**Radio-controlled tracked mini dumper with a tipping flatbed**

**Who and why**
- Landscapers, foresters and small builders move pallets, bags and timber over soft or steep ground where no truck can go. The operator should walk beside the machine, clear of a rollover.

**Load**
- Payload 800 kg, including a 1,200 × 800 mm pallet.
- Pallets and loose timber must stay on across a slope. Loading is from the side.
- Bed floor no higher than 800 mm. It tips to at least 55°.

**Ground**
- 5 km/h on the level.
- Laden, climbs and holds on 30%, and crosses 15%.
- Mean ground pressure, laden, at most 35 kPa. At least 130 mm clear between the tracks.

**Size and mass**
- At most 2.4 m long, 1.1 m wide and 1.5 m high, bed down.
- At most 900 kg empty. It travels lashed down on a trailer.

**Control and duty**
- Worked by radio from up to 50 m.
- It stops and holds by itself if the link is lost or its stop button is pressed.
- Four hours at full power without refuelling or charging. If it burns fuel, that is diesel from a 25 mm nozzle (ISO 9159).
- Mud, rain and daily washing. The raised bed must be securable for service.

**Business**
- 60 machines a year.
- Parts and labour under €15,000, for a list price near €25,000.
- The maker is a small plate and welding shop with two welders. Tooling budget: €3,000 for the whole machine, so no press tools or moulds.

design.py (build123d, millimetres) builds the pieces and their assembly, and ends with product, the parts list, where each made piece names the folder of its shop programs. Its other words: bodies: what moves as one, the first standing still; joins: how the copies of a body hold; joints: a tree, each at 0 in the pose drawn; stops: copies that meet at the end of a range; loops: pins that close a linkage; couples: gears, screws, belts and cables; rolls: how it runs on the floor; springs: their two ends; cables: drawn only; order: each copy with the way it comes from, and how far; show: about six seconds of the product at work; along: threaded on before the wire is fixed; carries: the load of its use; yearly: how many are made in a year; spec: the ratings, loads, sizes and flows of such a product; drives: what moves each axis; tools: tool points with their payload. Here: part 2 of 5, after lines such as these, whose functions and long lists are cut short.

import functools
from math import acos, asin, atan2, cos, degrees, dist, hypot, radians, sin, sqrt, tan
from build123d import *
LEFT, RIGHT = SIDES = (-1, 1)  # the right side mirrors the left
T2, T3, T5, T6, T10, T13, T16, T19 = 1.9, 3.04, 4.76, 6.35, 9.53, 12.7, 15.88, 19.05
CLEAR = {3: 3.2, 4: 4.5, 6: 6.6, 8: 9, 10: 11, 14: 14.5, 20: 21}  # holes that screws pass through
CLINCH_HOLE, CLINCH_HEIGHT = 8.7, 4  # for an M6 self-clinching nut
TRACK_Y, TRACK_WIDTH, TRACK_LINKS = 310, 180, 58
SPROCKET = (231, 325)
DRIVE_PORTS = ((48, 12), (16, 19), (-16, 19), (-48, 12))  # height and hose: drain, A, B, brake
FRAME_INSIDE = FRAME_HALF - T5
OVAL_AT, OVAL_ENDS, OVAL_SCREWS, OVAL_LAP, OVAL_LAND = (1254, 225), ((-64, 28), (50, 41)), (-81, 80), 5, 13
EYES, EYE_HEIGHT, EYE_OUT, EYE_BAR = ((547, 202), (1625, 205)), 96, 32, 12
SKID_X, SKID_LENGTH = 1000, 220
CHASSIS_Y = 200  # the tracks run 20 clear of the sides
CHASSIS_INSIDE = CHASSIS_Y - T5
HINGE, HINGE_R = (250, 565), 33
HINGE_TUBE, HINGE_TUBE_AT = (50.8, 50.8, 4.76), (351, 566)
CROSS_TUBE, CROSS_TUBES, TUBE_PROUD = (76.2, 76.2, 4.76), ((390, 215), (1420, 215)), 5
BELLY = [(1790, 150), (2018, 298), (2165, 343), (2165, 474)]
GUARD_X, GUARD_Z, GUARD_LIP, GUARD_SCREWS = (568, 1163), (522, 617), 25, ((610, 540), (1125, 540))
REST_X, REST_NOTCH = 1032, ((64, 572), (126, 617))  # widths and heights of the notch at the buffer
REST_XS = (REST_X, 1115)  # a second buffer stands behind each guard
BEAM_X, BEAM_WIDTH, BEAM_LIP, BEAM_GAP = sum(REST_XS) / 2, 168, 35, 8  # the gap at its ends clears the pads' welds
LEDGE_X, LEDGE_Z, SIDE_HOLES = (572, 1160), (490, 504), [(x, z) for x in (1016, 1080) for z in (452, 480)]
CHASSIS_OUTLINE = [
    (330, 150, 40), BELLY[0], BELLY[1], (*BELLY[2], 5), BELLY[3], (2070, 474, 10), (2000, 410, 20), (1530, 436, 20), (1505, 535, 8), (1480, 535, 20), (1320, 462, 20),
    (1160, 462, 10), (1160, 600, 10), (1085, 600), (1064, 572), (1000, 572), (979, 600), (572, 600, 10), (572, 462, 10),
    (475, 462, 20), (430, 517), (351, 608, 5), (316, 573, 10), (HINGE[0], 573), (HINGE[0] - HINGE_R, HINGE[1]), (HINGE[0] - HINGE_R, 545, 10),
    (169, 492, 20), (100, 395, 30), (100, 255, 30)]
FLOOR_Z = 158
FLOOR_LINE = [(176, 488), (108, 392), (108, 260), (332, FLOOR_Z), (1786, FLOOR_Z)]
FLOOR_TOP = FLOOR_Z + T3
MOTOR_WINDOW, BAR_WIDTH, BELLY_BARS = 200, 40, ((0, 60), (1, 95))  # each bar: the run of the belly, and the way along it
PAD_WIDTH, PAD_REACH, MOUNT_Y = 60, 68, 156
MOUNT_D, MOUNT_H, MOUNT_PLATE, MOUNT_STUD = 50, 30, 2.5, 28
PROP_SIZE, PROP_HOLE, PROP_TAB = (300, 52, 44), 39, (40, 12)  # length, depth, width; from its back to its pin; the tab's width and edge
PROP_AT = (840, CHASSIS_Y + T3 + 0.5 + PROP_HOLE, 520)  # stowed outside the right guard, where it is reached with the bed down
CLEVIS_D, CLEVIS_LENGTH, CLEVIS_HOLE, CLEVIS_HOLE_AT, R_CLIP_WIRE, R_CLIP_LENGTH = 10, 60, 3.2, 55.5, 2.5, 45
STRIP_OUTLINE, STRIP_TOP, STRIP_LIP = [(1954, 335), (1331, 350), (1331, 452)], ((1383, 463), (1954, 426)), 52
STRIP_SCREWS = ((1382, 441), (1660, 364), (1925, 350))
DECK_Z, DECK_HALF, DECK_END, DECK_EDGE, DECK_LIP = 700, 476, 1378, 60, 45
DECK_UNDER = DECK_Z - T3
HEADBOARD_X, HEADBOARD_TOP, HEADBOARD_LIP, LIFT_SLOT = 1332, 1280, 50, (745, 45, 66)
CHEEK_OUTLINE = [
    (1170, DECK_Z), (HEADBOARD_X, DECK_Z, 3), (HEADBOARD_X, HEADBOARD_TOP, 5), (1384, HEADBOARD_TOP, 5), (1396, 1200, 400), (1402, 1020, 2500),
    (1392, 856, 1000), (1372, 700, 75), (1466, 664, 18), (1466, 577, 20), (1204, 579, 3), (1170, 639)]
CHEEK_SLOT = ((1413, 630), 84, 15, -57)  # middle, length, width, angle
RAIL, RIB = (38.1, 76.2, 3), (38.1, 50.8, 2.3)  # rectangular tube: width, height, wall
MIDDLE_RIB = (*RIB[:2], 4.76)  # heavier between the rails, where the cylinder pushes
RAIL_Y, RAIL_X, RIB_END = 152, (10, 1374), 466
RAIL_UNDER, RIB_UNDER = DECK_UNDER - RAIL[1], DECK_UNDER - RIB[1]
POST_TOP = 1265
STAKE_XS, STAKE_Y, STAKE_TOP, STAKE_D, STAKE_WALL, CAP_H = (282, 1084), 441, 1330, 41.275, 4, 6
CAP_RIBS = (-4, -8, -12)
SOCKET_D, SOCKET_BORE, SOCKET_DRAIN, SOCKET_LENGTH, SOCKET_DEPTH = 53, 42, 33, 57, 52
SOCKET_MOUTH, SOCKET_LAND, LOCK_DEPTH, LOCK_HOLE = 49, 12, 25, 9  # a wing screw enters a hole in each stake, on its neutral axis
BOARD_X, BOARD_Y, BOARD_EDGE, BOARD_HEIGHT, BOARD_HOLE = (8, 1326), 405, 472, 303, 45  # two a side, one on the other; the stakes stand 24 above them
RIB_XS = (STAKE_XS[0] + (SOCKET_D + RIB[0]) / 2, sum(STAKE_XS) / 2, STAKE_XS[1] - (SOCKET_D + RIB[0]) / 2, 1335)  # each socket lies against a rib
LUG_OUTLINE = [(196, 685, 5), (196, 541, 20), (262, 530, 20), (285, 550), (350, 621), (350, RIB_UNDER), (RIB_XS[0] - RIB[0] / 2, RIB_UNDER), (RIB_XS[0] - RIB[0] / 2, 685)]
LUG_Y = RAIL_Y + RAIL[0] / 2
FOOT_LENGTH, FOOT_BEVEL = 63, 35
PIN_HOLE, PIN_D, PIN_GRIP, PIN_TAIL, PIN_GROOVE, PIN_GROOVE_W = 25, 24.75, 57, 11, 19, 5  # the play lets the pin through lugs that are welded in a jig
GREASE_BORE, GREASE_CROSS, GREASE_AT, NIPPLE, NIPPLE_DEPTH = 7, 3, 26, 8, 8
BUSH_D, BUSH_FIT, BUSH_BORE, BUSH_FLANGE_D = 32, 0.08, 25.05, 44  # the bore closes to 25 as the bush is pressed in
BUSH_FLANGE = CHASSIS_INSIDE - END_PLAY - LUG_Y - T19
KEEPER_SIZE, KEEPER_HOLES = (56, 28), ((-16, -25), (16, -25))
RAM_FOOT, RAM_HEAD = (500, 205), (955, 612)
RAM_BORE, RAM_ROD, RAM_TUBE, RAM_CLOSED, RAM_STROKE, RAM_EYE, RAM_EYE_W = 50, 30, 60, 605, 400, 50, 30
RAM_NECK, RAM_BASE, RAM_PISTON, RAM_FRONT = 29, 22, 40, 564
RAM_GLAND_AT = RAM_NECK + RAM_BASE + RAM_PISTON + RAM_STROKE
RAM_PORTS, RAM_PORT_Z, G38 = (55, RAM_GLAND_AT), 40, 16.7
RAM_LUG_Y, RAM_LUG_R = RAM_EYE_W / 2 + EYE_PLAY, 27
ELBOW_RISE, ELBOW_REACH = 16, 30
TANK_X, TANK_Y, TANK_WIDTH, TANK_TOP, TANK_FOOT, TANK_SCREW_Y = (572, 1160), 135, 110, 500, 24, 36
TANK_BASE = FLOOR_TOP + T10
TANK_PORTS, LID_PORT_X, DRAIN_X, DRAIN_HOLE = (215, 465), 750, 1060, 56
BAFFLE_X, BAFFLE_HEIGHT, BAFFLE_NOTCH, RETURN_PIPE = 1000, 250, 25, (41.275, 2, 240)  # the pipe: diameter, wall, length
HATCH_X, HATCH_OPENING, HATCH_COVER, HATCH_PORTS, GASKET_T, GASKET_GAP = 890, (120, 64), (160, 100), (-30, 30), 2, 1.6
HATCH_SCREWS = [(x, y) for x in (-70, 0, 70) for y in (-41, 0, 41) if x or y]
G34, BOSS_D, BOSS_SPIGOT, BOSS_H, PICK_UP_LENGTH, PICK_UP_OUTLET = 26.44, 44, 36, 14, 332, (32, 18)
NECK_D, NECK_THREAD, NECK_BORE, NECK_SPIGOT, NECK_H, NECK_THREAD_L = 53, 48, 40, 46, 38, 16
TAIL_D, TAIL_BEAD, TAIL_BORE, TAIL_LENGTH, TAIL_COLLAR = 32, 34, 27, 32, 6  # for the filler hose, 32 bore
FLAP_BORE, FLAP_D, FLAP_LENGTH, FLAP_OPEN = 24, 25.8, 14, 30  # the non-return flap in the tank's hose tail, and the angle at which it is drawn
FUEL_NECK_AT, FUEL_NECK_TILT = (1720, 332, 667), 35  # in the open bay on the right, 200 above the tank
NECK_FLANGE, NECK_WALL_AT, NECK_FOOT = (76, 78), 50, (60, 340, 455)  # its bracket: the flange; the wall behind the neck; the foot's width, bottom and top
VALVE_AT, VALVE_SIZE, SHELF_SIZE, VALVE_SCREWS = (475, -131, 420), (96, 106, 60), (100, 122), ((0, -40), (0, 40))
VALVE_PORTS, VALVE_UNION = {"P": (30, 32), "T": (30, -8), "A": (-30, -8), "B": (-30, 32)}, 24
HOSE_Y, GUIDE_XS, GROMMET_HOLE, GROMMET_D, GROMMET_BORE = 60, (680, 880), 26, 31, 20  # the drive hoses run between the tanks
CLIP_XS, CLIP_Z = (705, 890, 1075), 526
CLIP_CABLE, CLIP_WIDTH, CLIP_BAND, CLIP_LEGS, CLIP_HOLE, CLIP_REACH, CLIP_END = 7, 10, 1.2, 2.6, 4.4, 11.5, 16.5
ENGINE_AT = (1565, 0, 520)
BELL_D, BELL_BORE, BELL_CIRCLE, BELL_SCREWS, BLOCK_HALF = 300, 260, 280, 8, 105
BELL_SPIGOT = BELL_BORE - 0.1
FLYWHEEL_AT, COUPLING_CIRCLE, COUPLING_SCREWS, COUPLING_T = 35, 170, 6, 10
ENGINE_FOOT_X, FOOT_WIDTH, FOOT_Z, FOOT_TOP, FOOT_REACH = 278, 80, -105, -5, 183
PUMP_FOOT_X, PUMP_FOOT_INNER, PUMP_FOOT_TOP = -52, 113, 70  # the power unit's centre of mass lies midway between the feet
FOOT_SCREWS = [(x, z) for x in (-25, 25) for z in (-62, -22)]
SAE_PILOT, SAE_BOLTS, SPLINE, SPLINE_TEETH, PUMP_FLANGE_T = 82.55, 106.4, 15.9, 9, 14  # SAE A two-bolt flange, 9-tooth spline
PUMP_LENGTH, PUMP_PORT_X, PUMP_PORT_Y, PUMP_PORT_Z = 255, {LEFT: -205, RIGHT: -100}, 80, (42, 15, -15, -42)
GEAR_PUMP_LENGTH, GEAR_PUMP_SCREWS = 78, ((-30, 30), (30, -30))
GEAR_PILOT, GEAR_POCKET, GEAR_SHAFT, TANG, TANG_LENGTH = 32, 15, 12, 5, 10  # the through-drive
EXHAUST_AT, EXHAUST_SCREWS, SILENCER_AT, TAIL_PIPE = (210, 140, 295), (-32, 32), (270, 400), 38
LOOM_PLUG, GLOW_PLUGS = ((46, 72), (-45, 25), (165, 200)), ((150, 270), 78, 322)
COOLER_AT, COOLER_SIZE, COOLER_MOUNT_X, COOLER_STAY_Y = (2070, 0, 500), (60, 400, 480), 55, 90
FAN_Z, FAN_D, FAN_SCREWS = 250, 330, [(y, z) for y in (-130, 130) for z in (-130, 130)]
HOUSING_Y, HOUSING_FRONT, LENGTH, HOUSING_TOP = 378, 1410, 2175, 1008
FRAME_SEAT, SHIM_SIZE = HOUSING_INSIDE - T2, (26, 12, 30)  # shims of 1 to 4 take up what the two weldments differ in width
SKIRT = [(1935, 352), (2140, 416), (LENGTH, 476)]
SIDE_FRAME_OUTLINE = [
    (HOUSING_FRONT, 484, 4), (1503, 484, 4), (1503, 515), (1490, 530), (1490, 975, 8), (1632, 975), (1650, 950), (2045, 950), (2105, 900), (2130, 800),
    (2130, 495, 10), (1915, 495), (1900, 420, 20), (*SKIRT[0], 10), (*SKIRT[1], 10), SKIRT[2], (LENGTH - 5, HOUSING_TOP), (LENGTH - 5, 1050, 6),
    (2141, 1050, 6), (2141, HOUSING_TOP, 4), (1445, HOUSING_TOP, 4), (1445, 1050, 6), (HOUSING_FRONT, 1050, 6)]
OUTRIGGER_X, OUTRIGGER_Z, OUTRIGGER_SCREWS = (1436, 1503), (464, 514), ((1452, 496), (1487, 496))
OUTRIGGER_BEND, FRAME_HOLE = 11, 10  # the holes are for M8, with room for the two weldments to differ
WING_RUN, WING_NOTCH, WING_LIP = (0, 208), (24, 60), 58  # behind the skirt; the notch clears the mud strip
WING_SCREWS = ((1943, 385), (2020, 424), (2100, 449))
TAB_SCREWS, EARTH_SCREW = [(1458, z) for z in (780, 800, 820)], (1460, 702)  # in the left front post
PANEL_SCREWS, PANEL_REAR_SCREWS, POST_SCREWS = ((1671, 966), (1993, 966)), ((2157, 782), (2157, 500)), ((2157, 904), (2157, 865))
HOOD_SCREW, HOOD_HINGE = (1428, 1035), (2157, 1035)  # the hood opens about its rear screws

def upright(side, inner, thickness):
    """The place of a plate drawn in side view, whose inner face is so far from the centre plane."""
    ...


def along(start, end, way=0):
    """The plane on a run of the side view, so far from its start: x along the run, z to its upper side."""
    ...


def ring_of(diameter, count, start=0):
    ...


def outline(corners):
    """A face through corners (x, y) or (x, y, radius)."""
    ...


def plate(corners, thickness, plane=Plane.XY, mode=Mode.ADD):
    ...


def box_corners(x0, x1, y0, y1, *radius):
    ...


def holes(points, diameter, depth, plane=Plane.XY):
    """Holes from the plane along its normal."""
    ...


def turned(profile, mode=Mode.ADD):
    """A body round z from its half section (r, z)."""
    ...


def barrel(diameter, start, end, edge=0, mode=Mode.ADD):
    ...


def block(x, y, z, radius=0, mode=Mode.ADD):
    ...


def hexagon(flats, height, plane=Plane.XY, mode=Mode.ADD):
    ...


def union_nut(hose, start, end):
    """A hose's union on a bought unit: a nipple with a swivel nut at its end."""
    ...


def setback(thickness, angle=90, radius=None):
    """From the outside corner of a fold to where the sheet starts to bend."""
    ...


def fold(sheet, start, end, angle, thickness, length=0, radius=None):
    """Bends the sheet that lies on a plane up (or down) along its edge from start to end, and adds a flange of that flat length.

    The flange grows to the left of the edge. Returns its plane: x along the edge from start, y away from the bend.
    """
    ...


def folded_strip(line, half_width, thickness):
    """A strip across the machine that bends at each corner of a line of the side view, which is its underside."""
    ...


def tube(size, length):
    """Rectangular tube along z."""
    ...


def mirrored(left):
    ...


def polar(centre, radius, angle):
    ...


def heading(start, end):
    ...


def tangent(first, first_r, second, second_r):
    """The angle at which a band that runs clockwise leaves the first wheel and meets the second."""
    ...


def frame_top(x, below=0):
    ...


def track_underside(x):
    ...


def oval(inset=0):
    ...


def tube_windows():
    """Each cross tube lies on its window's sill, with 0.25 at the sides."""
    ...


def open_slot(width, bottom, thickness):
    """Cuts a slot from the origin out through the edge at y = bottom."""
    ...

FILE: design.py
def make_track_skid():
    """Carries the upper run between its horns"""
    x0, x1 = SKID_X - SKID_LENGTH / 2, SKID_X + SKID_LENGTH / 2
    with BuildPart() as part:
        plate([frame_top(x0), frame_top(x1), *[(x, track_underside(x) - 1, 50) for x in (x1 - 50, x0 + 50)]], T16)
    return part.part


def make_lashing_eye():
    with BuildPart() as part:
        plate([(0, -EYE_HEIGHT / 2), (EYE_OUT, -EYE_HEIGHT / 2, 24), (EYE_OUT, EYE_HEIGHT / 2, 24), (0, EYE_HEIGHT / 2)], T10)
        plate(box_corners(-EYE_OUT, EYE_OUT - EYE_BAR, 18 - EYE_HEIGHT / 2, EYE_HEIGHT / 2 - 18, 10), T10, mode=Mode.SUBTRACT)
    return part.part


def make_oval_cover():
    with BuildPart() as part:
        extrude(oval(), T3)
        holes([(x, 0) for x in OVAL_SCREWS], CLEAR[6], T3)
    return part.part


# ---------------------------------------------------------------- chassis

def make_chassis_side():
    with BuildPart() as part:
        with BuildSketch():
            add(outline(CHASSIS_OUTLINE))
            with Locations(HINGE):
                Circle(HINGE_R)
                Circle(PIN_HOLE / 2 + 0.5, mode=Mode.SUBTRACT)
            with Locations(SPROCKET):
                Circle(MOTOR_WINDOW / 2, mode=Mode.SUBTRACT)
            add(tube_windows(), mode=Mode.SUBTRACT)
        extrude(amount=T5)
        holes(GUARD_SCREWS + STRIP_SCREWS, CLINCH_HOLE, T5)
        holes(SIDE_HOLES, CLEAR[10], T5)
        holes([(x, CLIP_Z - CLIP_REACH) for x in CLIP_XS], 4, T5)
    return part.part


def make_side_ledge():
    """Stiffens a chassis side under its guard."""
    with BuildPart() as part:
        plate(box_corners(*LEDGE_X, *LEDGE_Z), T6)
    return part.part


def make_floor():
    with BuildPart() as part:
        folded_strip(FLOOR_LINE, CHASSIS_INSIDE, T3)
        holes([(x, 0) for x in (680, 1060, 1600)], 20, T3, Plane.XY.offset(FLOOR_Z))  # drains
        holes([(DRAIN_X, side * TANK_Y) for side in SIDES], DRAIN_HOLE, T3, Plane.XY.offset(FLOOR_Z))  # for the tanks' plugs
    return part.part


CROSS_TUBE_HALF = TRACK_Y - FRAME_INSIDE + TUBE_PROUD


def make_cross_tube():
    return tube(CROSS_TUBE, 2 * CROSS_TUBE_HALF)


def make_hinge_tube():
    return tube(HINGE_TUBE, 2 * CHASSIS_INSIDE)


BAR_HOLES = [s * (TANK_Y + k * TANK_SCREW_Y) for s in SIDES for k in (-1, 1)]
BELLY_HOLES = [s * (TANK_Y + TANK_SCREW_Y) for s in SIDES]
TANK_BAR_XS = (TANK_X[0] - TANK_FOOT, TANK_X[1] + TANK_FOOT)


def make_cross_bar():
    with BuildPart() as part:
        plate(box_corners(-BAR_WIDTH / 2, BAR_WIDTH / 2, -CHASSIS_INSIDE, CHASSIS_INSIDE), T10)
        holes([(0, y) for y in BAR_HOLES], 6, T10)
    return part.part


def make_mount_pad():
    """Takes the stud of a rubber mount or a buffer at its origin; its edge at +y is welded to a chassis side."""
    wall = CHASSIS_INSIDE - MOUNT_Y
    with BuildPart() as part:
        plate([(-PAD_WIDTH / 2, wall), (-PAD_WIDTH / 2, wall - PAD_REACH, 15), (PAD_WIDTH / 2, wall - PAD_REACH, 15), (PAD_WIDTH / 2, wall)], T10)
        holes([(0, 0)], CLEAR[10], T10)
    return part.part


def make_rest_beam():
    """Carries the buffers on its top, z = 0. Their studs clamp it on the pads, so that it ties the chassis sides together and comes off for the tanks."""
    sheet, half, end = Plane.XY.offset(-T5), BEAM_WIDTH / 2 - setback(T5), CHASSIS_INSIDE - BEAM_GAP
    with BuildPart() as part:
        plate(box_corners(-half, half, -end, end), T5, sheet)
        for way in SIDES:
            fold(sheet, (way * half, way * end), (way * half, -way * end), -90, T5, BEAM_LIP - setback(T5))
        holes([(x - BEAM_X, side * MOUNT_Y) for x in REST_XS for side in SIDES], CLEAR[10], T5, sheet)
    return part.part


def make_prop_tab():
    """Takes the stowed prop's pin at its origin, and ends short of the clip's loop"""
    (width, edge), wall = PROP_TAB, CHASSIS_Y - PROP_AT[1]
    with BuildPart() as part:
        plate([(-width / 2, wall), (width / 2, wall), (width / 2, edge, 10), (-width / 2, edge, 10)], T10)
        holes([(0, 0)], CLEAR[CLEVIS_D], T10)
    return part.part


def make_valve_shelf():
    wall, half = -CHASSIS_INSIDE - VALVE_AT[1], SHELF_SIZE[0] / 2
    with BuildPart() as part:
        plate([(-half, wall), (half, wall), (half, wall + SHELF_SIZE[1], 10), (-half, wall + SHELF_SIZE[1], 10)], T10)
        holes(VALVE_SCREWS, 8, T10)
    return part.part


def make_hinge_boss():
    with BuildPart() as part:
        turned([(PIN_HOLE / 2, 0), (HINGE_R - 1.5, 0), (HINGE_R - 1.5, T13 - 1), (HINGE_R - 2.5, T13), (PIN_HOLE / 2, T13)])
    return part.part


def pin_holes(at, turn=0):
    """The bore for a pin in a plate, and the tapped holes of its keeper."""
    holes([at], PIN_HOLE, T13)
    holes(KEEPER_HOLES, 8, T13, Plane(Pos(*at) * Rot(0, 0, turn)))


def make_hinge_ear():
    """Forks over the front corner of the hinge tube"""
    corner = (HINGE_TUBE_AT[0] - HINGE_TUBE[0] / sqrt(2), HINGE_TUBE_AT[1])
    upper, lower = polar(corner, 22, 45), polar(corner, 42, -45)
    with BuildPart() as part:
        with BuildSketch():
            add(outline([(HINGE[0] - HINGE_R, HINGE[1]), (HINGE[0] - HINGE_R, 522, 10), (330, 522), lower, corner, upper, (HINGE[0], upper[1])]))
            with Locations(HINGE):
                Circle(HINGE_R)
        extrude(amount=T13)
        pin_holes(HINGE)
    return part.part


def make_ram_foot_lug():
    face, (x, z) = CROSS_TUBES[0][0] + CROSS_TUBE[0] / 2, RAM_FOOT
    with BuildPart() as part:
        plate([(face, FLOOR_TOP), (x + RAM_LUG_R, FLOOR_TOP), (x + RAM_LUG_R, z + RAM_LUG_R, RAM_LUG_R), (face, z + RAM_LUG_R)], T13)
        pin_holes(RAM_FOOT, -90)
    return part.part


def make_outrigger():
    """Carries a front post of the housing; drawn for the right side, about its middle."""
    half, back = (OUTRIGGER_X[1] - OUTRIGGER_X[0]) / 2, setback(T6, 90, OUTRIGGER_BEND)
    with BuildPart() as part:
        plate(box_corners(-half, half, CHASSIS_Y, FRAME_SEAT - back), T6)
        fold(Plane.XY, (-half, FRAME_SEAT - back), (half, FRAME_SEAT - back), 90, T6, OUTRIGGER_Z[1] - OUTRIGGER_Z[0] - back, OUTRIGGER_BEND)
        holes([(x - sum(OUTRIGGER_X) / 2, z - OUTRIGGER_Z[0]) for x, z in OUTRIGGER_SCREWS], FRAME_HOLE, T6, Plane.XZ.offset(-FRAME_SEAT))
    return part.part


@functools.cache
def make_left_rear_wing():
    """Closes the housing's underside beside the chassis, and carries its skirt."""
    sheet, edge = along(*SKIRT[:2]).offset(2), setback(T5) - FRAME_SEAT
    (front, rear), (notch, width) = WING_RUN, WING_NOTCH
    with BuildPart() as part:
        plate([(front, edge), (rear, edge), (rear, -CHASSIS_Y), (notch, -CHASSIS_Y), (notch, -CHASSIS_Y - width, 10), (front, -CHASSIS_Y - width - notch, 10)], T5, sheet)
        fold(sheet, (rear - 3, edge), (front, edge), 90, T5, WING_LIP - setback(T5))
        fold(sheet, (rear, -CHASSIS_Y), (rear, edge + 3), heading(*SKIRT[1:]) - heading(*SKIRT[:2]), T5, WING_LIP - setback(T5))
        holes(WING_SCREWS, FRAME_HOLE, T5, Plane.XZ.offset(FRAME_SEAT - T5))
    return part.part


def make_right_rear_wing():
    return mirrored(make_left_rear_wing())


def belly_bar(run, way):
    return along(BELLY[run], BELLY[run + 1], way)


def make_belly_guard():
    """Lies on the sloping edges of the chassis sides, under the sump and the cooler."""
    runs = [along(a, b).offset(-T3) for a, b in zip(BELLY, BELLY[1:])]
    corners = [Axis(a.origin, a.x_dir).intersect(b) for a, b in zip(runs, runs[1:])]
    line = [runs[0].origin, *corners, runs[-1].origin + runs[-1].x_dir * dist(*BELLY[-2:])]
    with BuildPart() as part:
        folded_strip([(point.X, point.Z) for point in line], CHASSIS_Y, T3)
        for bar in BELLY_BARS:
            holes([(0, y) for y in BELLY_HOLES], CLEAR[6], T3, belly_bar(*bar).offset(-T3))
    return part.part


@functools.cache
def make_left_hazard_guard():
    """Covers the edge on which the bed closes; the notch clears the bed's foot."""
    wall, top = Plane.XZ.offset(CHASSIS_Y), GUARD_Z[1] - setback(T3)
    (low_w, low_z), (high_w, _) = REST_NOTCH
    front, rear = REST_X - high_w / 2, REST_X + high_w / 2
    with BuildPart() as part:
        plate([(GUARD_X[0], GUARD_Z[0], 3), (GUARD_X[1], GUARD_Z[0], 3), (GUARD_X[1], top), (rear, top), (REST_X + low_w / 2, low_z, 5),
               (REST_X - low_w / 2, low_z, 5), (front, top), (GUARD_X[0] + 12, top), (GUARD_X[0], top - 10)], T3, wall)
        for x0, x1 in ((GUARD_X[0] + 12, front), (rear, GUARD_X[1])):
            fold(wall, (x0, top), (x1, top), -90, T3, GUARD_LIP - setback(T3))
        holes(GUARD_SCREWS, CLEAR[6], T3, wall)
    return part.part


def make_right_hazard_guard():
    return mirrored(make_left_hazard_guard())


@functools.cache
def make_left_mud_strip():
    wall = Plane.XZ.offset(CHASSIS_Y)
    front, rear = [(x, z - setback(T2)) for x, z in STRIP_TOP]
    with BuildPart() as part:
        plate([*STRIP_OUTLINE, front, rear], T2, wall)
        fold(wall, front, rear, 90, T2, STRIP_LIP - setback(T2))
        holes(STRIP_SCREWS, CLEAR[6], T2, wall)
    return part.part


def make_right_mud_strip():
    return mirrored(make_left_mud_strip())


# ---------------------------------------------------------------- flatbed

STAKES = [(x, s * STAKE_Y) for x in STAKE_XS for s in SIDES]


def make_deck():
    sheet, back = Plane.XY.offset(DECK_UNDER), setback(T3)
    half, top, bottom = DECK_HALF - back, DECK_Z - back, DECK_Z - DECK_EDGE
    with BuildPart() as part:
        plate(box_corners(back, DECK_END, -half, half), T3, sheet)
        fold(sheet, (back, 2 - half), (back, half - 2), -90, T3, DECK_LIP - back)
        fold(sheet, (back + 2, half), (DECK_END, half), -90, T3)
        fold(sheet, (DECK_END, -half), (back + 2, -half), -90, T3)
        for side in SIDES:
            plate([(0, top), (0, bottom, 15), (DECK_END, bottom), (DECK_END, top)], T3, Plane(upright(side, DECK_HALF - T3, T3)))
        holes(STAKES, SOCKET_MOUTH, T3, sheet)
    return part.part


def make_headboard():
    sheet, top = Plane.YZ.offset(HEADBOARD_X), HEADBOARD_TOP - setback(T3)
    z, width, height = LIFT_SLOT
    with BuildPart() as part:
        plate(box_corners(-DECK_HALF, DECK_HALF, DECK_Z, top), T3, sheet)
        fold(sheet, (-DECK_HALF, top), (DECK_HALF, top), 90, T3, HEADBOARD_LIP - setback(T3))
        plate([(-width / 2, z - height / 2, 6), (width / 2, z - height / 2, 6), (8, z + height / 2, 6), (-8, z + height / 2, 6)], T3, sheet, Mode.SUBTRACT)
    return part.part


def make_cheek():
    middle, length, width, angle = CHEEK_SLOT
    with BuildPart() as part:
        with BuildSketch():
            add(outline(CHEEK_OUTLINE))
            with Locations(middle):
                RectangleRounded(length, width, 2, rotation=angle, mode=Mode.SUBTRACT)
        extrude(amount=T3)
    return part.part


def make_bed_rail():
    return tube(RAIL, RAIL_X[1] - RAIL_X[0])


def make_hinge_rib():
    """Lies between the bed lugs, as deep as the rails, so that side loads pass from flange to flange"""
    return tube(RAIL, 2 * RAIL_Y - RAIL[0])


def make_middle_rib():
    return tube(MIDDLE_RIB, 2 * RAIL_Y - RAIL[0])


def make_outer_rib():
    return tube(RIB, RIB_END - LUG_Y)


def make_headboard_post():
    return tube(RIB, POST_TOP - DECK_Z)


def make_bed_lug():
    with BuildPart() as part:
        plate(LUG_OUTLINE, T19)
        holes([HINGE], BUSH_D, T19)
    return part.part


def make_ram_head_lug():
    face, (x, z) = RIB_XS[2] - RIB[0] / 2, RAM_HEAD
    with BuildPart() as part:
        plate([(face, DECK_UNDER), (x - 75, DECK_UNDER), (x - 28, z - 32, 28), (x + 26, z - 32, 24), (face, RIB_UNDER)], T13)
        pin_holes(RAM_HEAD, 180)
    return part.part


def make_bed_foot():
    half, slant = FOOT_LENGTH / 2, T19 / 2 * tan(radians(FOOT_BEVEL))
    with BuildPart() as part:
        plate([(-half - slant, T19 / 2), (slant - half, -T19 / 2), (half - slant, -T19 / 2), (half + slant, T19 / 2)], RAIL[0], Plane.XZ.offset(-RAIL[0] / 2))
    return part.part


def make_stake_socket():
    with BuildPart() as part:
        turned([(SOCKET_BORE / 2, 0), (SOCKET_D / 2, 0), (SOCKET_D / 2, -SOCKET_LENGTH), (SOCKET_DRAIN / 2, -SOCKET_LENGTH),
                (SOCKET_DRAIN / 2, -SOCKET_DEPTH), (SOCKET_BORE / 2, -SOCKET_DEPTH)])
        holes([(0, -LOCK_DEPTH)], 6, SOCKET_D / 2, Plane.YZ)
    return part.part


def make_socket_plate():
    """Ties a socket's foot to the rib at -x and to the deck's edge at +y"""
    rib, near, edge = -SOCKET_D / 2 - RIB[0], SOCKET_D / 2 + SOCKET_LAND, DECK_HALF - T3 - STAKE_Y
    with BuildPart() as part:
        plate([(rib, edge), (rib, -2 * near, 5), (-SOCKET_D / 2, -2 * near, 10), (near, -SOCKET_D / 2, 20), (near, edge)], T5, Plane.XY.offset(-T5 / 2))
        holes([(0, 0)], SOCKET_D + 0.2, T5, Plane.XY.offset(-T5 / 2))
    return part.part


STAKE_LENGTH = round(STAKE_TOP - CAP_H - DECK_UNDER + SOCKET_DEPTH)


def make_stake():
    with BuildPart() as part:
        turned(box_corners(STAKE_D / 2 - STAKE_WALL, STAKE_D / 2, 0, STAKE_LENGTH))
        holes([(0, SOCKET_DEPTH - LOCK_DEPTH)], LOCK_HOLE, STAKE_D / 2, Plane.YZ)
    return part.part


def make_stake_cap():
    bore = STAKE_D / 2 - STAKE_WALL
    sleeve = bore - 2
    with BuildPart() as part:
        turned([(0, CAP_H), (STAKE_D / 2, CAP_H, 5), (STAKE_D / 2, 0), (sleeve, 0), (sleeve, -15), (sleeve - 1.6, -15), (sleeve - 1.6, 2), (0, 2)])
        for z in CAP_RIBS:  # 35 across when free, the ribs fold as the plug is knocked in, and end here at the bore
            turned([(sleeve, z), (bore, z), (bore, z - 0.6), (sleeve, z - 1.2)])
    return part.part


def make_side_board():
    """Keeps short logs on the deck. Drawn for the left side, about its middle height; the stakes pass through its lips."""
    wall, back = Plane.XZ.offset(BOARD_Y), setback(T3)
    edge, length, lip = BOARD_HEIGHT / 2 - back, BOARD_X[1] - BOARD_X[0], BOARD_EDGE - BOARD_Y - back
    with BuildPart() as part:
        plate(box_corners(*BOARD_X, -edge, edge), T3, wall)
        for way in SIDES:
            start, end = BOARD_X[::way]
            flange = fold(wall, (start, way * edge), (end, way * edge), 90, T3)
            plate([(0, 0), (length, 0), (length, lip, 12), (0, lip, 12)], T3, flange)
        holes([(x, -STAKE_Y) for x in STAKE_XS], BOARD_HOLE, BOARD_HEIGHT, Plane.XY.offset(-BOARD_HEIGHT / 2))
    return part.part


def make_pivot_pin():
    """Drawn from the face that its keeper lies on; grease goes in at the far end and out at the middle."""
    r = PIN_D / 2
    with BuildPart() as part:
        turned([(0, -PIN_TAIL), (r - 1, -PIN_TAIL), (r, 1 - PIN_TAIL), (r, -PIN_GROOVE_W + 0.1), (PIN_GROOVE / 2, -PIN_GROOVE_W + 0.1), (PIN_GROOVE / 2, 0.1), (r, 0.1),
                (r, PIN_GRIP - 1), (r - 1, PIN_GRIP), (NIPPLE / 2, PIN_GRIP), (NIPPLE / 2, PIN_GRIP - NIPPLE_DEPTH), (GREASE_BORE / 2, PIN_GRIP - NIPPLE_DEPTH),
                (GREASE_BORE / 2, GREASE_AT - 4), (0, GREASE_AT - 6)])
        barrel(GREASE_CROSS, (0, 0, GREASE_AT), (r + 1, 0, GREASE_AT), mode=Mode.SUBTRACT)
    return part.part


def make_keeper():
    edge = -PIN_GROOVE / 2 - 0.3
    with BuildPart() as part:
        plate(box_corners(-KEEPER_SIZE[0] / 2, KEEPER_SIZE[0] / 2, edge - KEEPER_SIZE[1], edge, 4), T5)
        holes(KEEPER_HOLES, CLEAR[8], T5)
    return part.part


def make_hinge_bush():
    r = (BUSH_D + BUSH_FIT) / 2
    with BuildPart() as part:
        turned([(BUSH_BORE / 2, 0.5 - T19), (r - 0.5, 0.5 - T19), (r, 2 - T19), (r, 0), (BUSH_FLANGE_D / 2, 0), (BUSH_FLANGE_D / 2, BUSH_FLANGE),
                (BUSH_BORE / 2 + 0.5, BUSH_FLANGE), (BUSH_BORE / 2, BUSH_FLANGE - 0.5)])
    return part.part


def make_safety_prop():
    """Drops over the cylinder's rod and holds the bed at about 41 degrees for service; its pin, at the origin, locks it on the rod or on its tab."""
    length, depth, width = PROP_SIZE
    sheet, back, half = Plane.XZ.offset(-PROP_HOLE), setback(T3), length / 2
    with BuildPart() as part:
        plate(box_corners(-half, half, back, width - back), T3, sheet)
        fold(sheet, (-half, width - back), (half, width - back), 90, T3, depth - back)
        fold(sheet, (half, back), (-half, back), 90, T3, depth - back)
        holes([(0, 0)], CLEAR[CLEVIS_D], width)
    return part.part


def ram_eye(x, way):
    barrel(RAM_EYE, (x, -RAM_EYE_W / 2, 0), (x, RAM_EYE_W / 2, 0))
    block(sorted((x, x + way * RAM_NECK)), (-RAM_EYE_W / 2, RAM_EYE_W / 2), (-0.4 * RAM_EYE, 0.4 * RAM_EYE))
    barrel(PIN_HOLE + 0.2, (x, -RAM_EYE_W, 0), (x, RAM_EYE_W, 0), mode=Mode.SUBTRACT)


def make_cylinder_barrel():
    with BuildPart() as part:
        barrel(RAM_TUBE, (RAM_NECK, 0, 0), (RAM_FRONT, 0, 0), 2)
        for x in RAM_PORTS:
            barrel(G38 + 8, (x, 0, 0), (x, 0, RAM_PORT_Z))
            barrel(G38, (x, 0, RAM_PORT_Z - 12), (x, 0, RAM_PORT_Z), mode=Mode.SUBTRACT)
            barrel(6, (x, 0, 0), (x, 0, RAM_PORT_Z), mode=Mode.SUBTRACT)
        barrel(RAM_BORE, (RAM_NECK + RAM_BASE, 0, 0), (RAM_GLAND_AT, 0, 0), mode=Mode.SUBTRACT)
        barrel(RAM_ROD + 0.1, (RAM_GLAND_AT, 0, 0), (RAM_FRONT, 0, 0), mode=Mode.SUBTRACT)
        ram_eye(0, 1)
    return part.part


def make_cylinder_rod():
    tail = RAM_NECK + RAM_BASE
    with BuildPart() as part:
        barrel(RAM_BORE - 0.1, (tail, 0, 0), (tail + RAM_PISTON, 0, 0))
        barrel(RAM_ROD, (tail, 0, 0), (RAM_CLOSED - RAM_NECK + 2, 0, 0))
        ram_eye(RAM_CLOSED, -1)
    return part.part


def make_port_elbow():
    """The body of the burst valve in the cylinder's base port, and of the restrictor in its rod port."""
    with BuildPart() as part:
        barrel(G38, (0, 0, -10), (0, 0, 0))
        hexagon(22, ELBOW_RISE + 11)
        union_nut(12, (0, 0, ELBOW_RISE), (ELBOW_REACH, 0, ELBOW_RISE))
    return part.part


# ---------------------------------------------------------------- tanks and hydraulics

TANK_FLOOR, TANK_ROOF = TANK_BASE + T5, TANK_TOP - T6


def make_tank_base():
    with BuildPart() as part:
        plate(box_corners(TANK_BAR_XS[0] - 14, TANK_BAR_XS[1] + 14, -TANK_WIDTH / 2 - 3, TANK_WIDTH / 2 + 3, 8), T5)
        holes([(x, k * TANK_SCREW_Y) for x in TANK_BAR_XS for k in (-1, 1)], CLEAR[6], T5)
        holes([(DRAIN_X, 0)], BOSS_SPIGOT + 0.4, T5)
    return part.part


def make_tank_shell():
    """One long wall with both ends folded from it."""
    wall, back = Plane.XZ.offset(TANK_WIDTH / 2 - T3), setback(T3)
    x0, x1, z0, z1 = TANK_X[0] + back, TANK_X[1] - back, TANK_FLOOR, TANK_ROOF
    with BuildPart() as part:
        plate(box_corners(x0, x1, z0, z1), T3, wall)
        fold(wall, (x0, z0), (x0, z1), -90, T3, TANK_WIDTH - back - T3)
        fold(wall, (x1, z1), (x1, z0), -90, T3, TANK_WIDTH - back - T3)
        holes([(0, z) for z in TANK_PORTS], BOSS_SPIGOT + 0.4, T3, Plane.YZ.offset(TANK_X[1] - T3))
    return part.part


def make_tank_wall():
    with BuildPart() as part:
        plate(box_corners(*TANK_X, TANK_FLOOR, TANK_ROOF), T3)
    return part.part


def hatch(size):
    return box_corners(-size[0] / 2, size[0] / 2, -size[1] / 2, size[1] / 2, 10)


def make_tank_lid():
    """Has a hand hole, through which the tank is cleaned after welding and tapping, and in service."""
    opening = Plane((HATCH_X, 0, 0))
    with BuildPart() as part:
        plate(box_corners(*TANK_X, -TANK_WIDTH / 2, TANK_WIDTH / 2), T6)
        plate(hatch(HATCH_OPENING), T6, opening, Mode.SUBTRACT)
        holes(HATCH_SCREWS, 6, T6, opening)
        holes([(LID_PORT_X, 0)], BOSS_SPIGOT + 0.4, T6)
    return part.part


def make_tank_baffle():
    """Stands between the oil's return and its suction, and stills the fuel; its notches let both sides drain."""
    half = TANK_WIDTH / 2 - T3
    right = [(half - BAFFLE_NOTCH, 0), (half, BAFFLE_NOTCH), (half, BAFFLE_HEIGHT)]
    with BuildPart() as part:
        plate(right + [(-y, z) for y, z in reversed(right)], T3)
    return part.part


def make_return_pipe():
    """Leads the oil from the filter to 200 under its level."""
    d, wall, length = RETURN_PIPE
    with BuildPart() as part:
        turned(box_corners(d / 2 - wall, d / 2, 0, length))
    return part.part


def hatch_plate(thickness):
    plate(hatch(HATCH_COVER), thickness)
    holes(HATCH_SCREWS, CLEAR[6], thickness)


def make_hatch_gasket():
    with BuildPart() as part:
        hatch_plate(GASKET_T)
        plate(hatch(HATCH_OPENING), GASKET_T, mode=Mode.SUBTRACT)
    return part.part


def make_oil_hatch():
    with BuildPart() as part:
        hatch_plate(T3)
        holes([(0, 0)], NECK_SPIGOT + 0.4, T3)
    return part.part


def make_fuel_hatch():
    with BuildPart() as part:
        hatch_plate(T3)
        holes([(x, 0) for x in HATCH_PORTS], BOSS_SPIGOT + 0.4, T3)
    return part.part


def make_hose_guide():
    """Stands out from a tank's inner wall, at x = 0, with a hole for each hose of a drive."""
    x, half = TANK_Y - TANK_WIDTH / 2 - HOSE_Y, DRIVE_PORTS[0][0] + GROMMET_HOLE
    with BuildPart() as part:
        plate([(0, -half), (x + GROMMET_HOLE - 4, -half, 12), (x + GROMMET_HOLE - 4, half, 12), (0, half)], T3)
        holes([(x, z) for z, _ in DRIVE_PORTS], GROMMET_HOLE, T3)
    return part.part


def make_grommet():
    bore, groove, rim = GROMMET_BORE / 2, GROMMET_HOLE / 2, GROMMET_D / 2
    with BuildPart() as part:
        turned([(bore, -2.5), (rim, -2.5, 1.5), (rim, 0), (groove, 0), (groove, T3), (rim, T3), (rim, T3 + 2.5, 1.5), (bore, T3 + 2.5)])
    return part.part

def make_cable_clip():
    """P-clip round the cable on the y axis, with its screw toward +x."""
    r, bend = (CLIP_CABLE + CLIP_BAND) / 2, 1 + CLIP_BAND / 2
    centre, leg = r + CLIP_BAND / 2, CLIP_LEGS - CLIP_BAND / 2
    fall = degrees(asin((centre - leg - bend) / (r + bend)))
    knee = (r + bend) * cos(radians(fall))
    with BuildPart() as part:
        with BuildLine(Plane.XZ) as path:
            Line((CLIP_END, CLIP_BAND / 2), (0, CLIP_BAND / 2))
            CenterArc((0, centre), r, -90, -270 - fall)
            CenterArc((knee, leg + bend), bend, 180 - fall, 90 + fall)
            Line((knee, leg), (CLIP_END, leg))
        with BuildSketch(Plane((CLIP_END, 0, CLIP_BAND / 2), x_dir=(0, 1, 0), z_dir=(-1, 0, 0))):
            Rectangle(CLIP_WIDTH, CLIP_BAND)
        sweep(path=path.line)
        holes([(CLIP_REACH, 0)], CLIP_HOLE, CLIP_LEGS)
        fillet(part.edges().filter_by(Axis.Z).group_by(Axis.X)[-1], 0.4 * CLIP_WIDTH)
    return part.part


def make_port_boss():
    """Weld boss with a G 3/4 port."""
    with BuildPart() as part:
        turned([(G34 / 2, -T3), (BOSS_SPIGOT / 2, -T3), (BOSS_SPIGOT / 2, 0), (BOSS_D / 2, 0), (BOSS_D / 2, BOSS_H - 1), (BOSS_D / 2 - 1, BOSS_H), (G34 / 2, BOSS_H)])
    return part.part


def neck_head(sheet):
    """A filler neck's half section from its spigot, in a sheet so thick, over the M48 x 2 thread for the cap to its mouth."""
    relief = NECK_H - NECK_THREAD_L
    return [(NECK_SPIGOT / 2, -sheet), (NECK_SPIGOT / 2, 0), (NECK_D / 2, 0), (NECK_D / 2, relief - 4), (NECK_THREAD / 2 - 1.5, relief - 4),
            (NECK_THREAD / 2 - 1.5, relief), (NECK_THREAD / 2, relief), (NECK_THREAD / 2, NECK_H - 1.5), (NECK_THREAD / 2 - 1.5, NECK_H), (NECK_BORE / 2, NECK_H)]


def beaded_tail(root, way):
    """A hose tail's half section from its root to its tip; the bead keeps the hose and its worm-drive clip on."""
    tip = root + way * TAIL_LENGTH
    return [(TAIL_D / 2, root), (TAIL_D / 2, tip - way * 6), (TAIL_BEAD / 2, tip - way * 6), (TAIL_BEAD / 2, tip - way * 4), (TAIL_D / 2 - 1, tip), (TAIL_BORE / 2, tip)]


def make_filler_neck():
    with BuildPart() as part:
        turned([(NECK_BORE / 2, -T3), *neck_head(T3)])
    return part.part


def make_fuel_neck():
    """Takes a diesel nozzle of 25, ISO 9159, down into its tail."""
    with BuildPart() as part:
        turned([*reversed(beaded_tail(-T6, -1)), *neck_head(T6), (NECK_BORE / 2, TAIL_COLLAR), (TAIL_BORE / 2, 0)])
    return part.part


def make_hose_tail():
    """Where the filler hose enters the fuel tank."""
    with BuildPart() as part:
        turned([(TAIL_BORE / 2, -T3), (BOSS_SPIGOT / 2, -T3), (BOSS_SPIGOT / 2, 0), (BOSS_D / 2, 0), (BOSS_D / 2, TAIL_COLLAR), *beaded_tail(TAIL_COLLAR, 1)])
    return part.part


def make_filler_flap():
    """Keeps the fuel from running back to the neck. Its tank end is z = 0, and it is drawn as the fuel opens it on its way in."""
    r = FLAP_D / 2
    with BuildPart() as part:
        turned(box_corners(FLAP_BORE / 2, TAIL_BORE / 2, 0, FLAP_LENGTH))
        add(Pos(0, r, 0) * Rot(FLAP_OPEN, 0, 0) * Pos(0, -r, 0) * Solid.make_cylinder(r, 1))
    return part.part


FUEL_NECK = Pos(FUEL_NECK_AT) * Rot(-FUEL_NECK_TILT, 0, 0)


def make_neck_bracket():
    """Stands on the inner face of the right chassis side, and reaches over it with the fuel neck in its flange."""
    wall, (width, length), (foot, bottom, top) = Plane.YZ.offset(FUEL_NECK_AT[0] + NECK_WALL_AT), NECK_FLANGE, NECK_FOOT
    inner, outer = [tuple((FUEL_NECK * Pos(0, side * width / 2, -setback(T6))).position)[1:] for side in SIDES]
    with BuildPart() as part:
        plate([inner, (CHASSIS_INSIDE - foot, top, 60), (CHASSIS_INSIDE - foot, bottom, 20), (CHASSIS_INSIDE, bottom), (CHASSIS_INSIDE, top, 20), outer], T6, wall)
        fold(wall, inner, outer, -90, T6, length)
        holes([(0, 0)], NECK_SPIGOT + 0.4, T6, Plane(FUEL_NECK).offset(-T6))
    return part.part


def make_filler_cap():
    with BuildPart() as part:
        turned([(0, 0), (NECK_THREAD / 2, 0), (NECK_THREAD / 2, -14), (32, -14), (32, 10, 4), (0, 10)])
        holes(ring_of(70, 12), 10, 24, Plane.XY.offset(-14))
    return part.part


def port_stud():
    """The G 3/4 stud and hexagon of whatever screws into a tank."""
    barrel(G34, (0, 0, -14), (0, 0, 0))
    hexagon(32, 10)


def make_tank_adaptor():
    with BuildPart() as part:
        port_stud()
        barrel(24, (0, 0, 10), (0, 0, 28), 1)
        barrel(18, (0, 0, -14), (0, 0, 28), mode=Mode.SUBTRACT)
    return part.part


def make_sight_glass():
    with BuildPart() as part:
        port_stud()
        turned([(0, 10), (12, 10), (12, 14, 3), (0, 14)])
    return part.part


def make_level_sender():
    with BuildPart() as part:
        port_stud()
        barrel(10, (0, 0, -300), (0, 0, -14))
        barrel(22, (0, 0, -90), (0, 0, -60), 3)  # float
        barrel(14, (0, 0, 10), (0, 0, 22))
    return part.part


def make_fuel_pick_up():
    """Its pipe ends 12 above the tank's floor."""
    reach, rise = PICK_UP_OUTLET
    with BuildPart() as part:
        port_stud()
        barrel(22, (0, 0, 9), (0, 0, rise + 8), 1)
        barrel(10, (0, 0, -PICK_UP_LENGTH), (0, 0, -14))
        barrel(10, (0, 0, rise), (0, -reach, rise))
        barrel(8, (0, 0, -PICK_UP_LENGTH), (0, 0, rise + 5), mode=Mode.SUBTRACT)
        barrel(7, (0, 0, rise), (0, -reach, rise), mode=Mode.SUBTRACT)
    return part.part


def make_breather():
    with BuildPart() as part:
        port_stud()
        turned([(0, 10), (15, 10), (15, 22, 4), (0, 22)])
    return part.part


def make_drain_plug():
    with BuildPart() as part:
        shank(G34, 12)
        turned([(0, 0), (16, 0), (16, 4.5), (15.5, 5), (0, 5)])
        hexagon(12, 9, Plane.XY.offset(-4), Mode.SUBTRACT)
    return part.part


def make_return_filter():
    with BuildPart() as part:
        port_stud()
        block((-30, 30), (-32, 64), (10, 78), 5)
        barrel(76, (-160, 0, 46), (-30, 0, 46), 6)
        for way in SIDES:
            union_nut(16, (way * 30, 52, 34), (way * 48, 52, 34))
    return part.part


def make_distributor():
    (length, width, height) = VALVE_SIZE
    with BuildPart() as part:
        block((-length / 2, length / 2), (-width / 2, width / 2), (0, height), 2)
        for y in (-24, 24):
            barrel(36, (-length / 2 - 52, y, 26), (-length / 2, y, 26), 2)  # coils
        block((-length / 2 - 40, -length / 2 - 14), (-30, 30), (40, 56), 2)  # their plug
        for x, y in VALVE_PORTS.values():
            union_nut(16, (x, y, height), (x, y, height + VALVE_UNION))
        holes(VALVE_SCREWS, CLEAR[8], height)
        holes(VALVE_SCREWS, 15, 8, Plane.XY.offset(height - 8))
    return part.part


# ---------------------------------------------------------------- engine, pumps and cooling

def make_engine():
    """Water-cooled diesel twin with its starter, alternator, injection pump and oil filter."""
    with BuildPart() as part:
        barrel(BELL_D, (0, 0, 0), (75, 0, 0))
        block((70, 335), (-BLOCK_HALF, BLOCK_HALF), (-95, 235), 6)
        block((100, 325), (-88, 88), (-170, -80), 14)  # sump
        block((90, 330), (-92, 92), (225, 305), 6)  # head
        block((102, 318), (-62, 62), (290, 352), 16)  # rocker cover
        barrel(42, (150, 0, 345), (150, 0, 372), 4)
        block((325, 365), (-150, 95), (-70, 150), 14)  # timing gears
        block((195, 330), (-160, -100), (95, 190), 8)  # injection pump
        barrel(58, (262, -182, 178), (262, -150, 178), 5)
        barrel(30, (262, -165, 200), (262, -165, 222), 3)
        barrel(34, (140, -135, 150), (200, -135, 150), 3)  # stop solenoid
        barrel(72, (272, -190, 58), (272, -100, 58), 8)  # oil filter
        barrel(24, (120, -132, 60), (120, -100, 60), 2)  # oil pressure switch
        block((165, 177), (-172, -100), (88, 128), 2)  # governor lever
        for x in (225, 300):
            barrel(7, (x, -125, 185), (x, -125, 235))  # injection lines
        block((120, 310), (-150, -88), (232, 282), 14)  # inlet manifold
        barrel(34, (215, -122, 275), (215, -122, 312))
        block(*LOOM_PLUG, 2)
        xs, y, z = GLOW_PLUGS
        for x in xs:
            barrel(10, (x, y, 300), (x, y, z + 5))
        barrel(6, (xs[0], y, z), (xs[1], y, z))  # the glow plugs' bus bar
        block((120, 300), (88, 170), (240, EXHAUST_AT[2]), 8)  # exhaust manifold
        barrel(84, (70, 150, 85), (235, 150, 85), 6)  # starter
        block((60, 90), (90, 175), (45, 125), 6)
        barrel(46, (85, 178, 140), (180, 178, 140), 4)
        barrel(118, (255, 172, 172), (370, 172, 172), 14)  # alternator
        block((300, 340), (95, 130), (150, 200))
        pulleys = (((0, 0), 55), ((0, 195), 46), ((172, 172), 32))
        for (y, z), r in pulleys:
            barrel(2 * r, (378, y, z), (400, y, z), 2)
            barrel(44, (330, y, z), (380, y, z))
        for (a, ra), (b, rb) in zip(pulleys, pulleys[1:] + pulleys[:1]):  # fan belt
            angle = tangent(a, ra, b, rb)
            barrel(9, (389, *polar(a, ra - 5, angle)), (389, *polar(b, rb - 5, angle)))
        barrel(30, (330, 0, 270), (330, 0, 345))  # thermostat
        barrel(30, (320, 135, 25), (372, 135, 25))  # water pump's inlet
        block((315, 345), (90, 150), (8, 42), 4)
        barrel(BELL_BORE, (0, 0, 0), (68, 0, 0), mode=Mode.SUBTRACT)
        barrel(50.1, (68, 0, 0), (130, 0, 0), mode=Mode.SUBTRACT)
        holes(ring_of(BELL_CIRCLE, BELL_SCREWS, 22.5), 8, 20, Plane.YZ)
        for side in SIDES:
            holes([(ENGINE_FOOT_X + x, z) for x, z in FOOT_SCREWS], 10, 22, Plane(upright(side, BLOCK_HALF - 22, 22)))
        holes([(EXHAUST_AT[0] + x, EXHAUST_AT[1]) for x in EXHAUST_SCREWS], 8, 20, Plane.XY.offset(EXHAUST_AT[2] - 20))
    return part.part


def make_flywheel():
    with BuildPart() as part:
        barrel(246, (FLYWHEEL_AT, 0, 0), (66, 0, 0), 2)
        barrel(50, (66, 0, 0), (129.9, 0, 0))
        holes(ring_of(COUPLING_CIRCLE, COUPLING_SCREWS), 8, 20, Plane.YZ.offset(FLYWHEEL_AT))
    return part.part


def spline_section(play=0):
    with BuildSketch() as section:
        Circle(SPLINE / 2 - 1.7 + play)
        with PolarLocations(SPLINE / 2 - 1.5, SPLINE_TEETH):
            Rectangle(3 + 2 * play, 2.4 + 2 * play)
    return section.sketch


def make_coupling():
    """Flexible flange coupling from the flywheel to the pump's spline."""
    with BuildPart() as part:
        barrel(COUPLING_CIRCLE + 24, (FLYWHEEL_AT - COUPLING_T, 0, 0), (FLYWHEEL_AT, 0, 0), 1)
        barrel(84, (12, 0, 0), (FLYWHEEL_AT - COUPLING_T, 0, 0))
        barrel(46, (0, 0, 0), (12, 0, 0))
        extrude(Plane.YZ * spline_section(0.03), 24, mode=Mode.SUBTRACT)
        holes(ring_of(COUPLING_CIRCLE, COUPLING_SCREWS), CLEAR[8], FLYWHEEL_AT, Plane.YZ)
    return part.part


def make_pump_plate():
    """Drawn with z toward the engine; its spigot centres it in the flywheel housing."""
    spigot = BELL_SPIGOT / 2
    with BuildPart() as part:
        turned([(SAE_PILOT / 2 + 1, -T13), (BELL_D / 2, -T13), (BELL_D / 2, 0), (spigot, 0), (spigot, T16 - T13 - 0.8), (spigot - 0.8, T16 - T13),
                (SAE_PILOT / 2, T16 - T13), (SAE_PILOT / 2, 1 - T13)])
        holes(ring_of(BELL_CIRCLE, BELL_SCREWS, 22.5), CLEAR[8], T13, Plane.XY.offset(-T13))
        holes(ring_of(SAE_BOLTS, 2), 10, T16, Plane.XY.offset(-T13))
    return part.part


def make_travel_pump():
    """Two swash-plate pumps in line, with their controls, charge pump and brake release valve."""
    with BuildPart() as part:
        with BuildSketch(Plane.YZ):
            SlotOverall(SAE_BOLTS + 26, 34)
            Circle(48)
        extrude(amount=-PUMP_FLANGE_T)
        barrel(SAE_PILOT - 0.05, (-1, 0, 0), (6, 0, 0), 0.8)
        barrel(74, (-55, 0, 0), (-PUMP_FLANGE_T, 0, 0))
        block((-PUMP_LENGTH, -52), (-58, 58), (-62, 58), 10)
        for side, x in PUMP_PORT_X.items():
            block((x - 30, x + 30), (-35, 35), (50, 92), 3)
            barrel(34, (x, -82, 76), (x, 82, 76), 3)  # control coils
            block((x - 12, x + 12), sorted((side * 50, side * (PUMP_PORT_Y + 12))), (-54, 54), 3)
            for z, (_, hose) in zip(PUMP_PORT_Z, DRIVE_PORTS):
                union_nut(hose, (x - 10, side * PUMP_PORT_Y, z), (x - 30, side * PUMP_PORT_Y, z))
        union_nut(16, (-100, -55, 25), (-100, -78, 25))  # to the oil cooler
        union_nut(26, (-200, 0, -60), (-200, 0, -82))  # suction
        barrel(20.1, (-PUMP_LENGTH, 0, 0), (6, 0, 0), mode=Mode.SUBTRACT)
        barrel(GEAR_PILOT, (-PUMP_LENGTH, 0, 0), (GEAR_POCKET - PUMP_LENGTH, 0, 0), mode=Mode.SUBTRACT)
        for x in PUMP_PORT_X.values():
            barrel(76, (x - 25.1, 0, 0), (x + 25.1, 0, 0), mode=Mode.SUBTRACT)
        holes(ring_of(SAE_BOLTS, 2), CLEAR[10], PUMP_FLANGE_T, Plane.YZ.offset(-PUMP_FLANGE_T))
        holes(GEAR_PUMP_SCREWS, 8, 18, Plane.YZ.offset(-PUMP_LENGTH))
    return part.part


def make_pump_shaft():
    tail = GEAR_POCKET - PUMP_LENGTH
    with BuildPart() as part:
        barrel(20, (tail, 0, 0), (8, 0, 0))
        block((tail, tail + TANG_LENGTH), (-TANG / 2 - 0.03, TANG / 2 + 0.03), (-10, 10), mode=Mode.SUBTRACT)
        for x in PUMP_PORT_X.values():
            barrel(68, (x - 25, 0, 0), (x + 25, 0, 0), 2)  # cylinder blocks
        extrude(Plane.YZ.offset(8) * spline_section(), 25)
    return part.part


def make_gear_pump():
    with BuildPart() as part:
        plate(box_corners(-42, 42, -46, 46, 12), GEAR_PUMP_LENGTH, Plane.YZ.offset(-GEAR_PUMP_LENGTH))
        barrel(GEAR_PILOT - 0.05, (-1, 0, 0), (6, 0, 0), 0.8)
        barrel(GEAR_SHAFT + 0.1, (-60.1, 0, 0), (6, 0, 0), mode=Mode.SUBTRACT)
        union_nut(16, (-GEAR_PUMP_LENGTH, -20, 0), (-GEAR_PUMP_LENGTH - 18, -20, 0))
        holes(GEAR_PUMP_SCREWS, CLEAR[8], GEAR_PUMP_LENGTH, Plane.YZ.offset(-GEAR_PUMP_LENGTH))
    return part.part


def make_gear_pump_shaft():
    """Its tang lies in the slot of the travel pump's shaft."""
    with BuildPart() as part:
        barrel(GEAR_SHAFT, (-60, 0, 0), (GEAR_POCKET - 0.5, 0, 0))
        block((0, GEAR_POCKET + TANG_LENGTH - 0.5), (-TANG / 2, TANG / 2), (-TANG, TANG))
    return part.part


def make_engine_foot():
    """Drawn for the right side, about its middle on the crankshaft."""
    sheet, edge, half = Plane.XY.offset(FOOT_Z), BLOCK_HALF + setback(T6), FOOT_WIDTH / 2
    with BuildPart() as part:
        plate([(-half, edge), (half, edge), (half, FOOT_REACH, 20), (-half, FOOT_REACH, 20)], T6, sheet)
        fold(sheet, (half, edge), (-half, edge), 90, T6, FOOT_TOP - FOOT_Z - setback(T6))
        holes([(0, MOUNT_Y)], CLEAR[10], T6, sheet)
        holes(FOOT_SCREWS, CLEAR[10], T6, Plane.XZ.offset(-BLOCK_HALF - T6))
    return part.part


@functools.cache
def make_left_pump_foot():
    """Carries the power unit's front end on two screws of the pump plate."""
    sheet, edge, toe = Plane.XY.offset(FOOT_Z), -T13 - setback(T6), PUMP_FOOT_X - FOOT_REACH + MOUNT_Y
    with BuildPart() as part:
        plate([(edge, -FOOT_REACH), (edge, -PUMP_FOOT_INNER), (toe, -PUMP_FOOT_INNER, 20), (toe, -FOOT_REACH, 20)], T6, sheet)
        fold(sheet, (edge, -PUMP_FOOT_INNER), (edge, -FOOT_REACH), 90, T6, PUMP_FOOT_TOP - FOOT_Z - setback(T6))
        holes([(PUMP_FOOT_X, -MOUNT_Y)], CLEAR[10], T6, sheet)
        holes([(y, z) for y, z in ring_of(BELL_CIRCLE, BELL_SCREWS, 22.5) if y < -PUMP_FOOT_INNER], CLEAR[8], T6, Plane.YZ.offset(-T13 - T6))
    return part.part


def make_right_pump_foot():
    return mirrored(make_left_pump_foot())


def make_mount_plate():
    """A steel end of a rubber mount, with its stud."""
    with BuildPart() as part:
        barrel(MOUNT_D - 0.6, (0, 0, 0), (0, 0, MOUNT_PLATE))
        barrel(10, (0, 0, -MOUNT_STUD), (0, 0, 1), 1)
    return part.part


def make_mount_rubber():
    with BuildPart() as part:
        barrel(MOUNT_D, (0, 0, MOUNT_PLATE), (0, 0, MOUNT_H - MOUNT_PLATE))
    return part.part


def make_buffer_rubber():
    with BuildPart() as part:
        turned([(0, MOUNT_PLATE), (MOUNT_D / 2, MOUNT_PLATE), (MOUNT_D / 2, MOUNT_H, 3), (0, MOUNT_H)])
    return part.part


def make_silencer():
    (x, y, z), (can_y, can_z) = EXHAUST_AT, SILENCER_AT
    end = LENGTH - ENGINE_AT[0]
    with BuildPart() as part:
        with BuildLine(Plane.YZ.offset(x)):
            FilletPolyline((y, z + 8), (y, can_z), (can_y - 30, can_z), radius=45)
        with BuildSketch(Plane((x, y, z + 8))):
            Circle(TAIL_PIPE / 2)
        sweep()
        plate(box_corners(x - 44, x + 44, y - 24, y + 24, 12), 8, Plane.XY.offset(z))
        barrel(120, (x - 70, can_y, can_z), (x + 220, can_y, can_z), 10)
        barrel(TAIL_PIPE, (x + 220, can_y, can_z), (end, can_y, can_z))
        barrel(TAIL_PIPE - 4, (x + 200, can_y, can_z), (end, can_y, can_z), mode=Mode.SUBTRACT)
        holes([(x + k, y) for k in EXHAUST_SCREWS], CLEAR[8], 8, Plane.XY.offset(z))
    return part.part


COOLER_STAY = HOUSING_TOP - T3 - COOLER_AT[2]
COOLER_PORTS = {"water in": (0, 450, 28), "water out": (135, 45, 28), "oil in": (-175, 52, 16), "oil out": (-175, 80, 16)}


def make_cooler():
    """Radiator and oil cooler in one block."""
    depth, width, height = COOLER_SIZE
    with BuildPart() as part:
        block((-depth / 2, depth / 2), (-width / 2, width / 2), (0, height), 4)
        add([Solid.make_box(12, width - 30, 8, Plane((depth / 2 - 12, 15 - width / 2, z))) for z in range(70, height - 60, 18)], mode=Mode.SUBTRACT)  # fins
        for side in SIDES:
            block((depth / 2 - 6, COOLER_MOUNT_X + 25), (side * MOUNT_Y - 25, side * MOUNT_Y + 25), (0, 6))
            barrel(30, (0, side * COOLER_STAY_Y, height), (0, side * COOLER_STAY_Y, COOLER_STAY))
        barrel(30, (0, 0, height), (0, 0, COOLER_STAY))
        barrel(50, (0, 0, COOLER_STAY), (0, 0, COOLER_STAY + 16), 3)  # cap
        for y, z, hose in COOLER_PORTS.values():
            barrel(hose, (-depth / 2 - 20, y, z), (-depth / 2, y, z))
        holes([(COOLER_MOUNT_X, side * MOUNT_Y) for side in SIDES], CLEAR[10], 6)
        holes([(0, side * COOLER_STAY_Y) for side in SIDES], 8, 18, Plane.XY.offset(COOLER_STAY - 18))
        holes([(y, FAN_Z + z) for y, z in FAN_SCREWS], 6, 14, Plane.YZ.offset(-depth / 2))
    return part.part


def make_fan():
    """Electric fan in a shroud with a finger guard; it blows along -z."""
    r = FAN_D / 2
    with BuildPart() as part:
        turned(box_corners(r - 4, r, 0, 46))
        for x, y in FAN_SCREWS:
            plate(box_corners(r - 2, hypot(x, y) + 12, -12, 12), 4, Plane(Rot(0, 0, heading((0, 0), (x, y)))))
        for ring in range(58, 160, 12):
            turned(box_corners(ring, ring + 3, 42, 46))
        for angle in (0, 60, 120):
            plate(box_corners(2 - r, r - 2, -3, 3), 4, Plane(Pos(0, 0, 42) * Rot(0, 0, angle)))
        barrel(100, (0, 0, 6), (0, 0, 64), 5)
        add([Rot(0, 0, 360 * k / 7) * Pos(100, 0, 22) * Rot(25, 0, 0) * Solid.make_box(110, 56, 2, Plane((-57, -28, -1))) for k in range(7)])
        holes(FAN_SCREWS, CLEAR[6], 4)
    return part.part


def make_air_cleaner():
    with BuildPart() as part:
        barrel(130, (0, -160, 88), (0, 110, 88), 8)
        barrel(138, (0, 100, 88), (0, 160, 88), 12)
        for side in SIDES:
            block((-30, 30), (side * COOLER_STAY_Y - 14, side * COOLER_STAY_Y + 14), (0, 40))
        barrel(34, (0, -122, 88), (74, -122, 88))  # to the engine
        barrel(44, (0, 50, 120), (85, 50, 120))  # inlet
        barrel(38, (66, 50, 120), (85, 50, 120), mode=Mode.SUBTRACT)
        holes([(0, side * COOLER_STAY_Y) for side in SIDES], 8, 16)
    return part.part


# ---------------------------------------------------------------- engine housing

def make_side_frame():
    with BuildPart() as part:
        plate(SIDE_FRAME_OUTLINE, T5)
        holes(OUTRIGGER_SCREWS + WING_SCREWS, CLEAR[8], T5)
        holes([*PANEL_REAR_SCREWS, *POST_SCREWS, *TAB_SCREWS, EARTH_SCREW], CLEAR[6], T5)
        holes([*PANEL_SCREWS, HOOD_SCREW, HOOD_HINGE], CLINCH_HOLE, T5)
    return part.part


def make_frame_shim():
    """Drops over a frame screw once the housing frame stands on the chassis"""
    width, below, above = SHIM_SIZE
    with BuildPart() as part:
        plate(box_corners(-width / 2, width / 2, -below, above, 3), T2)
        open_slot(CLEAR[8], -below, T2)
    return part.part
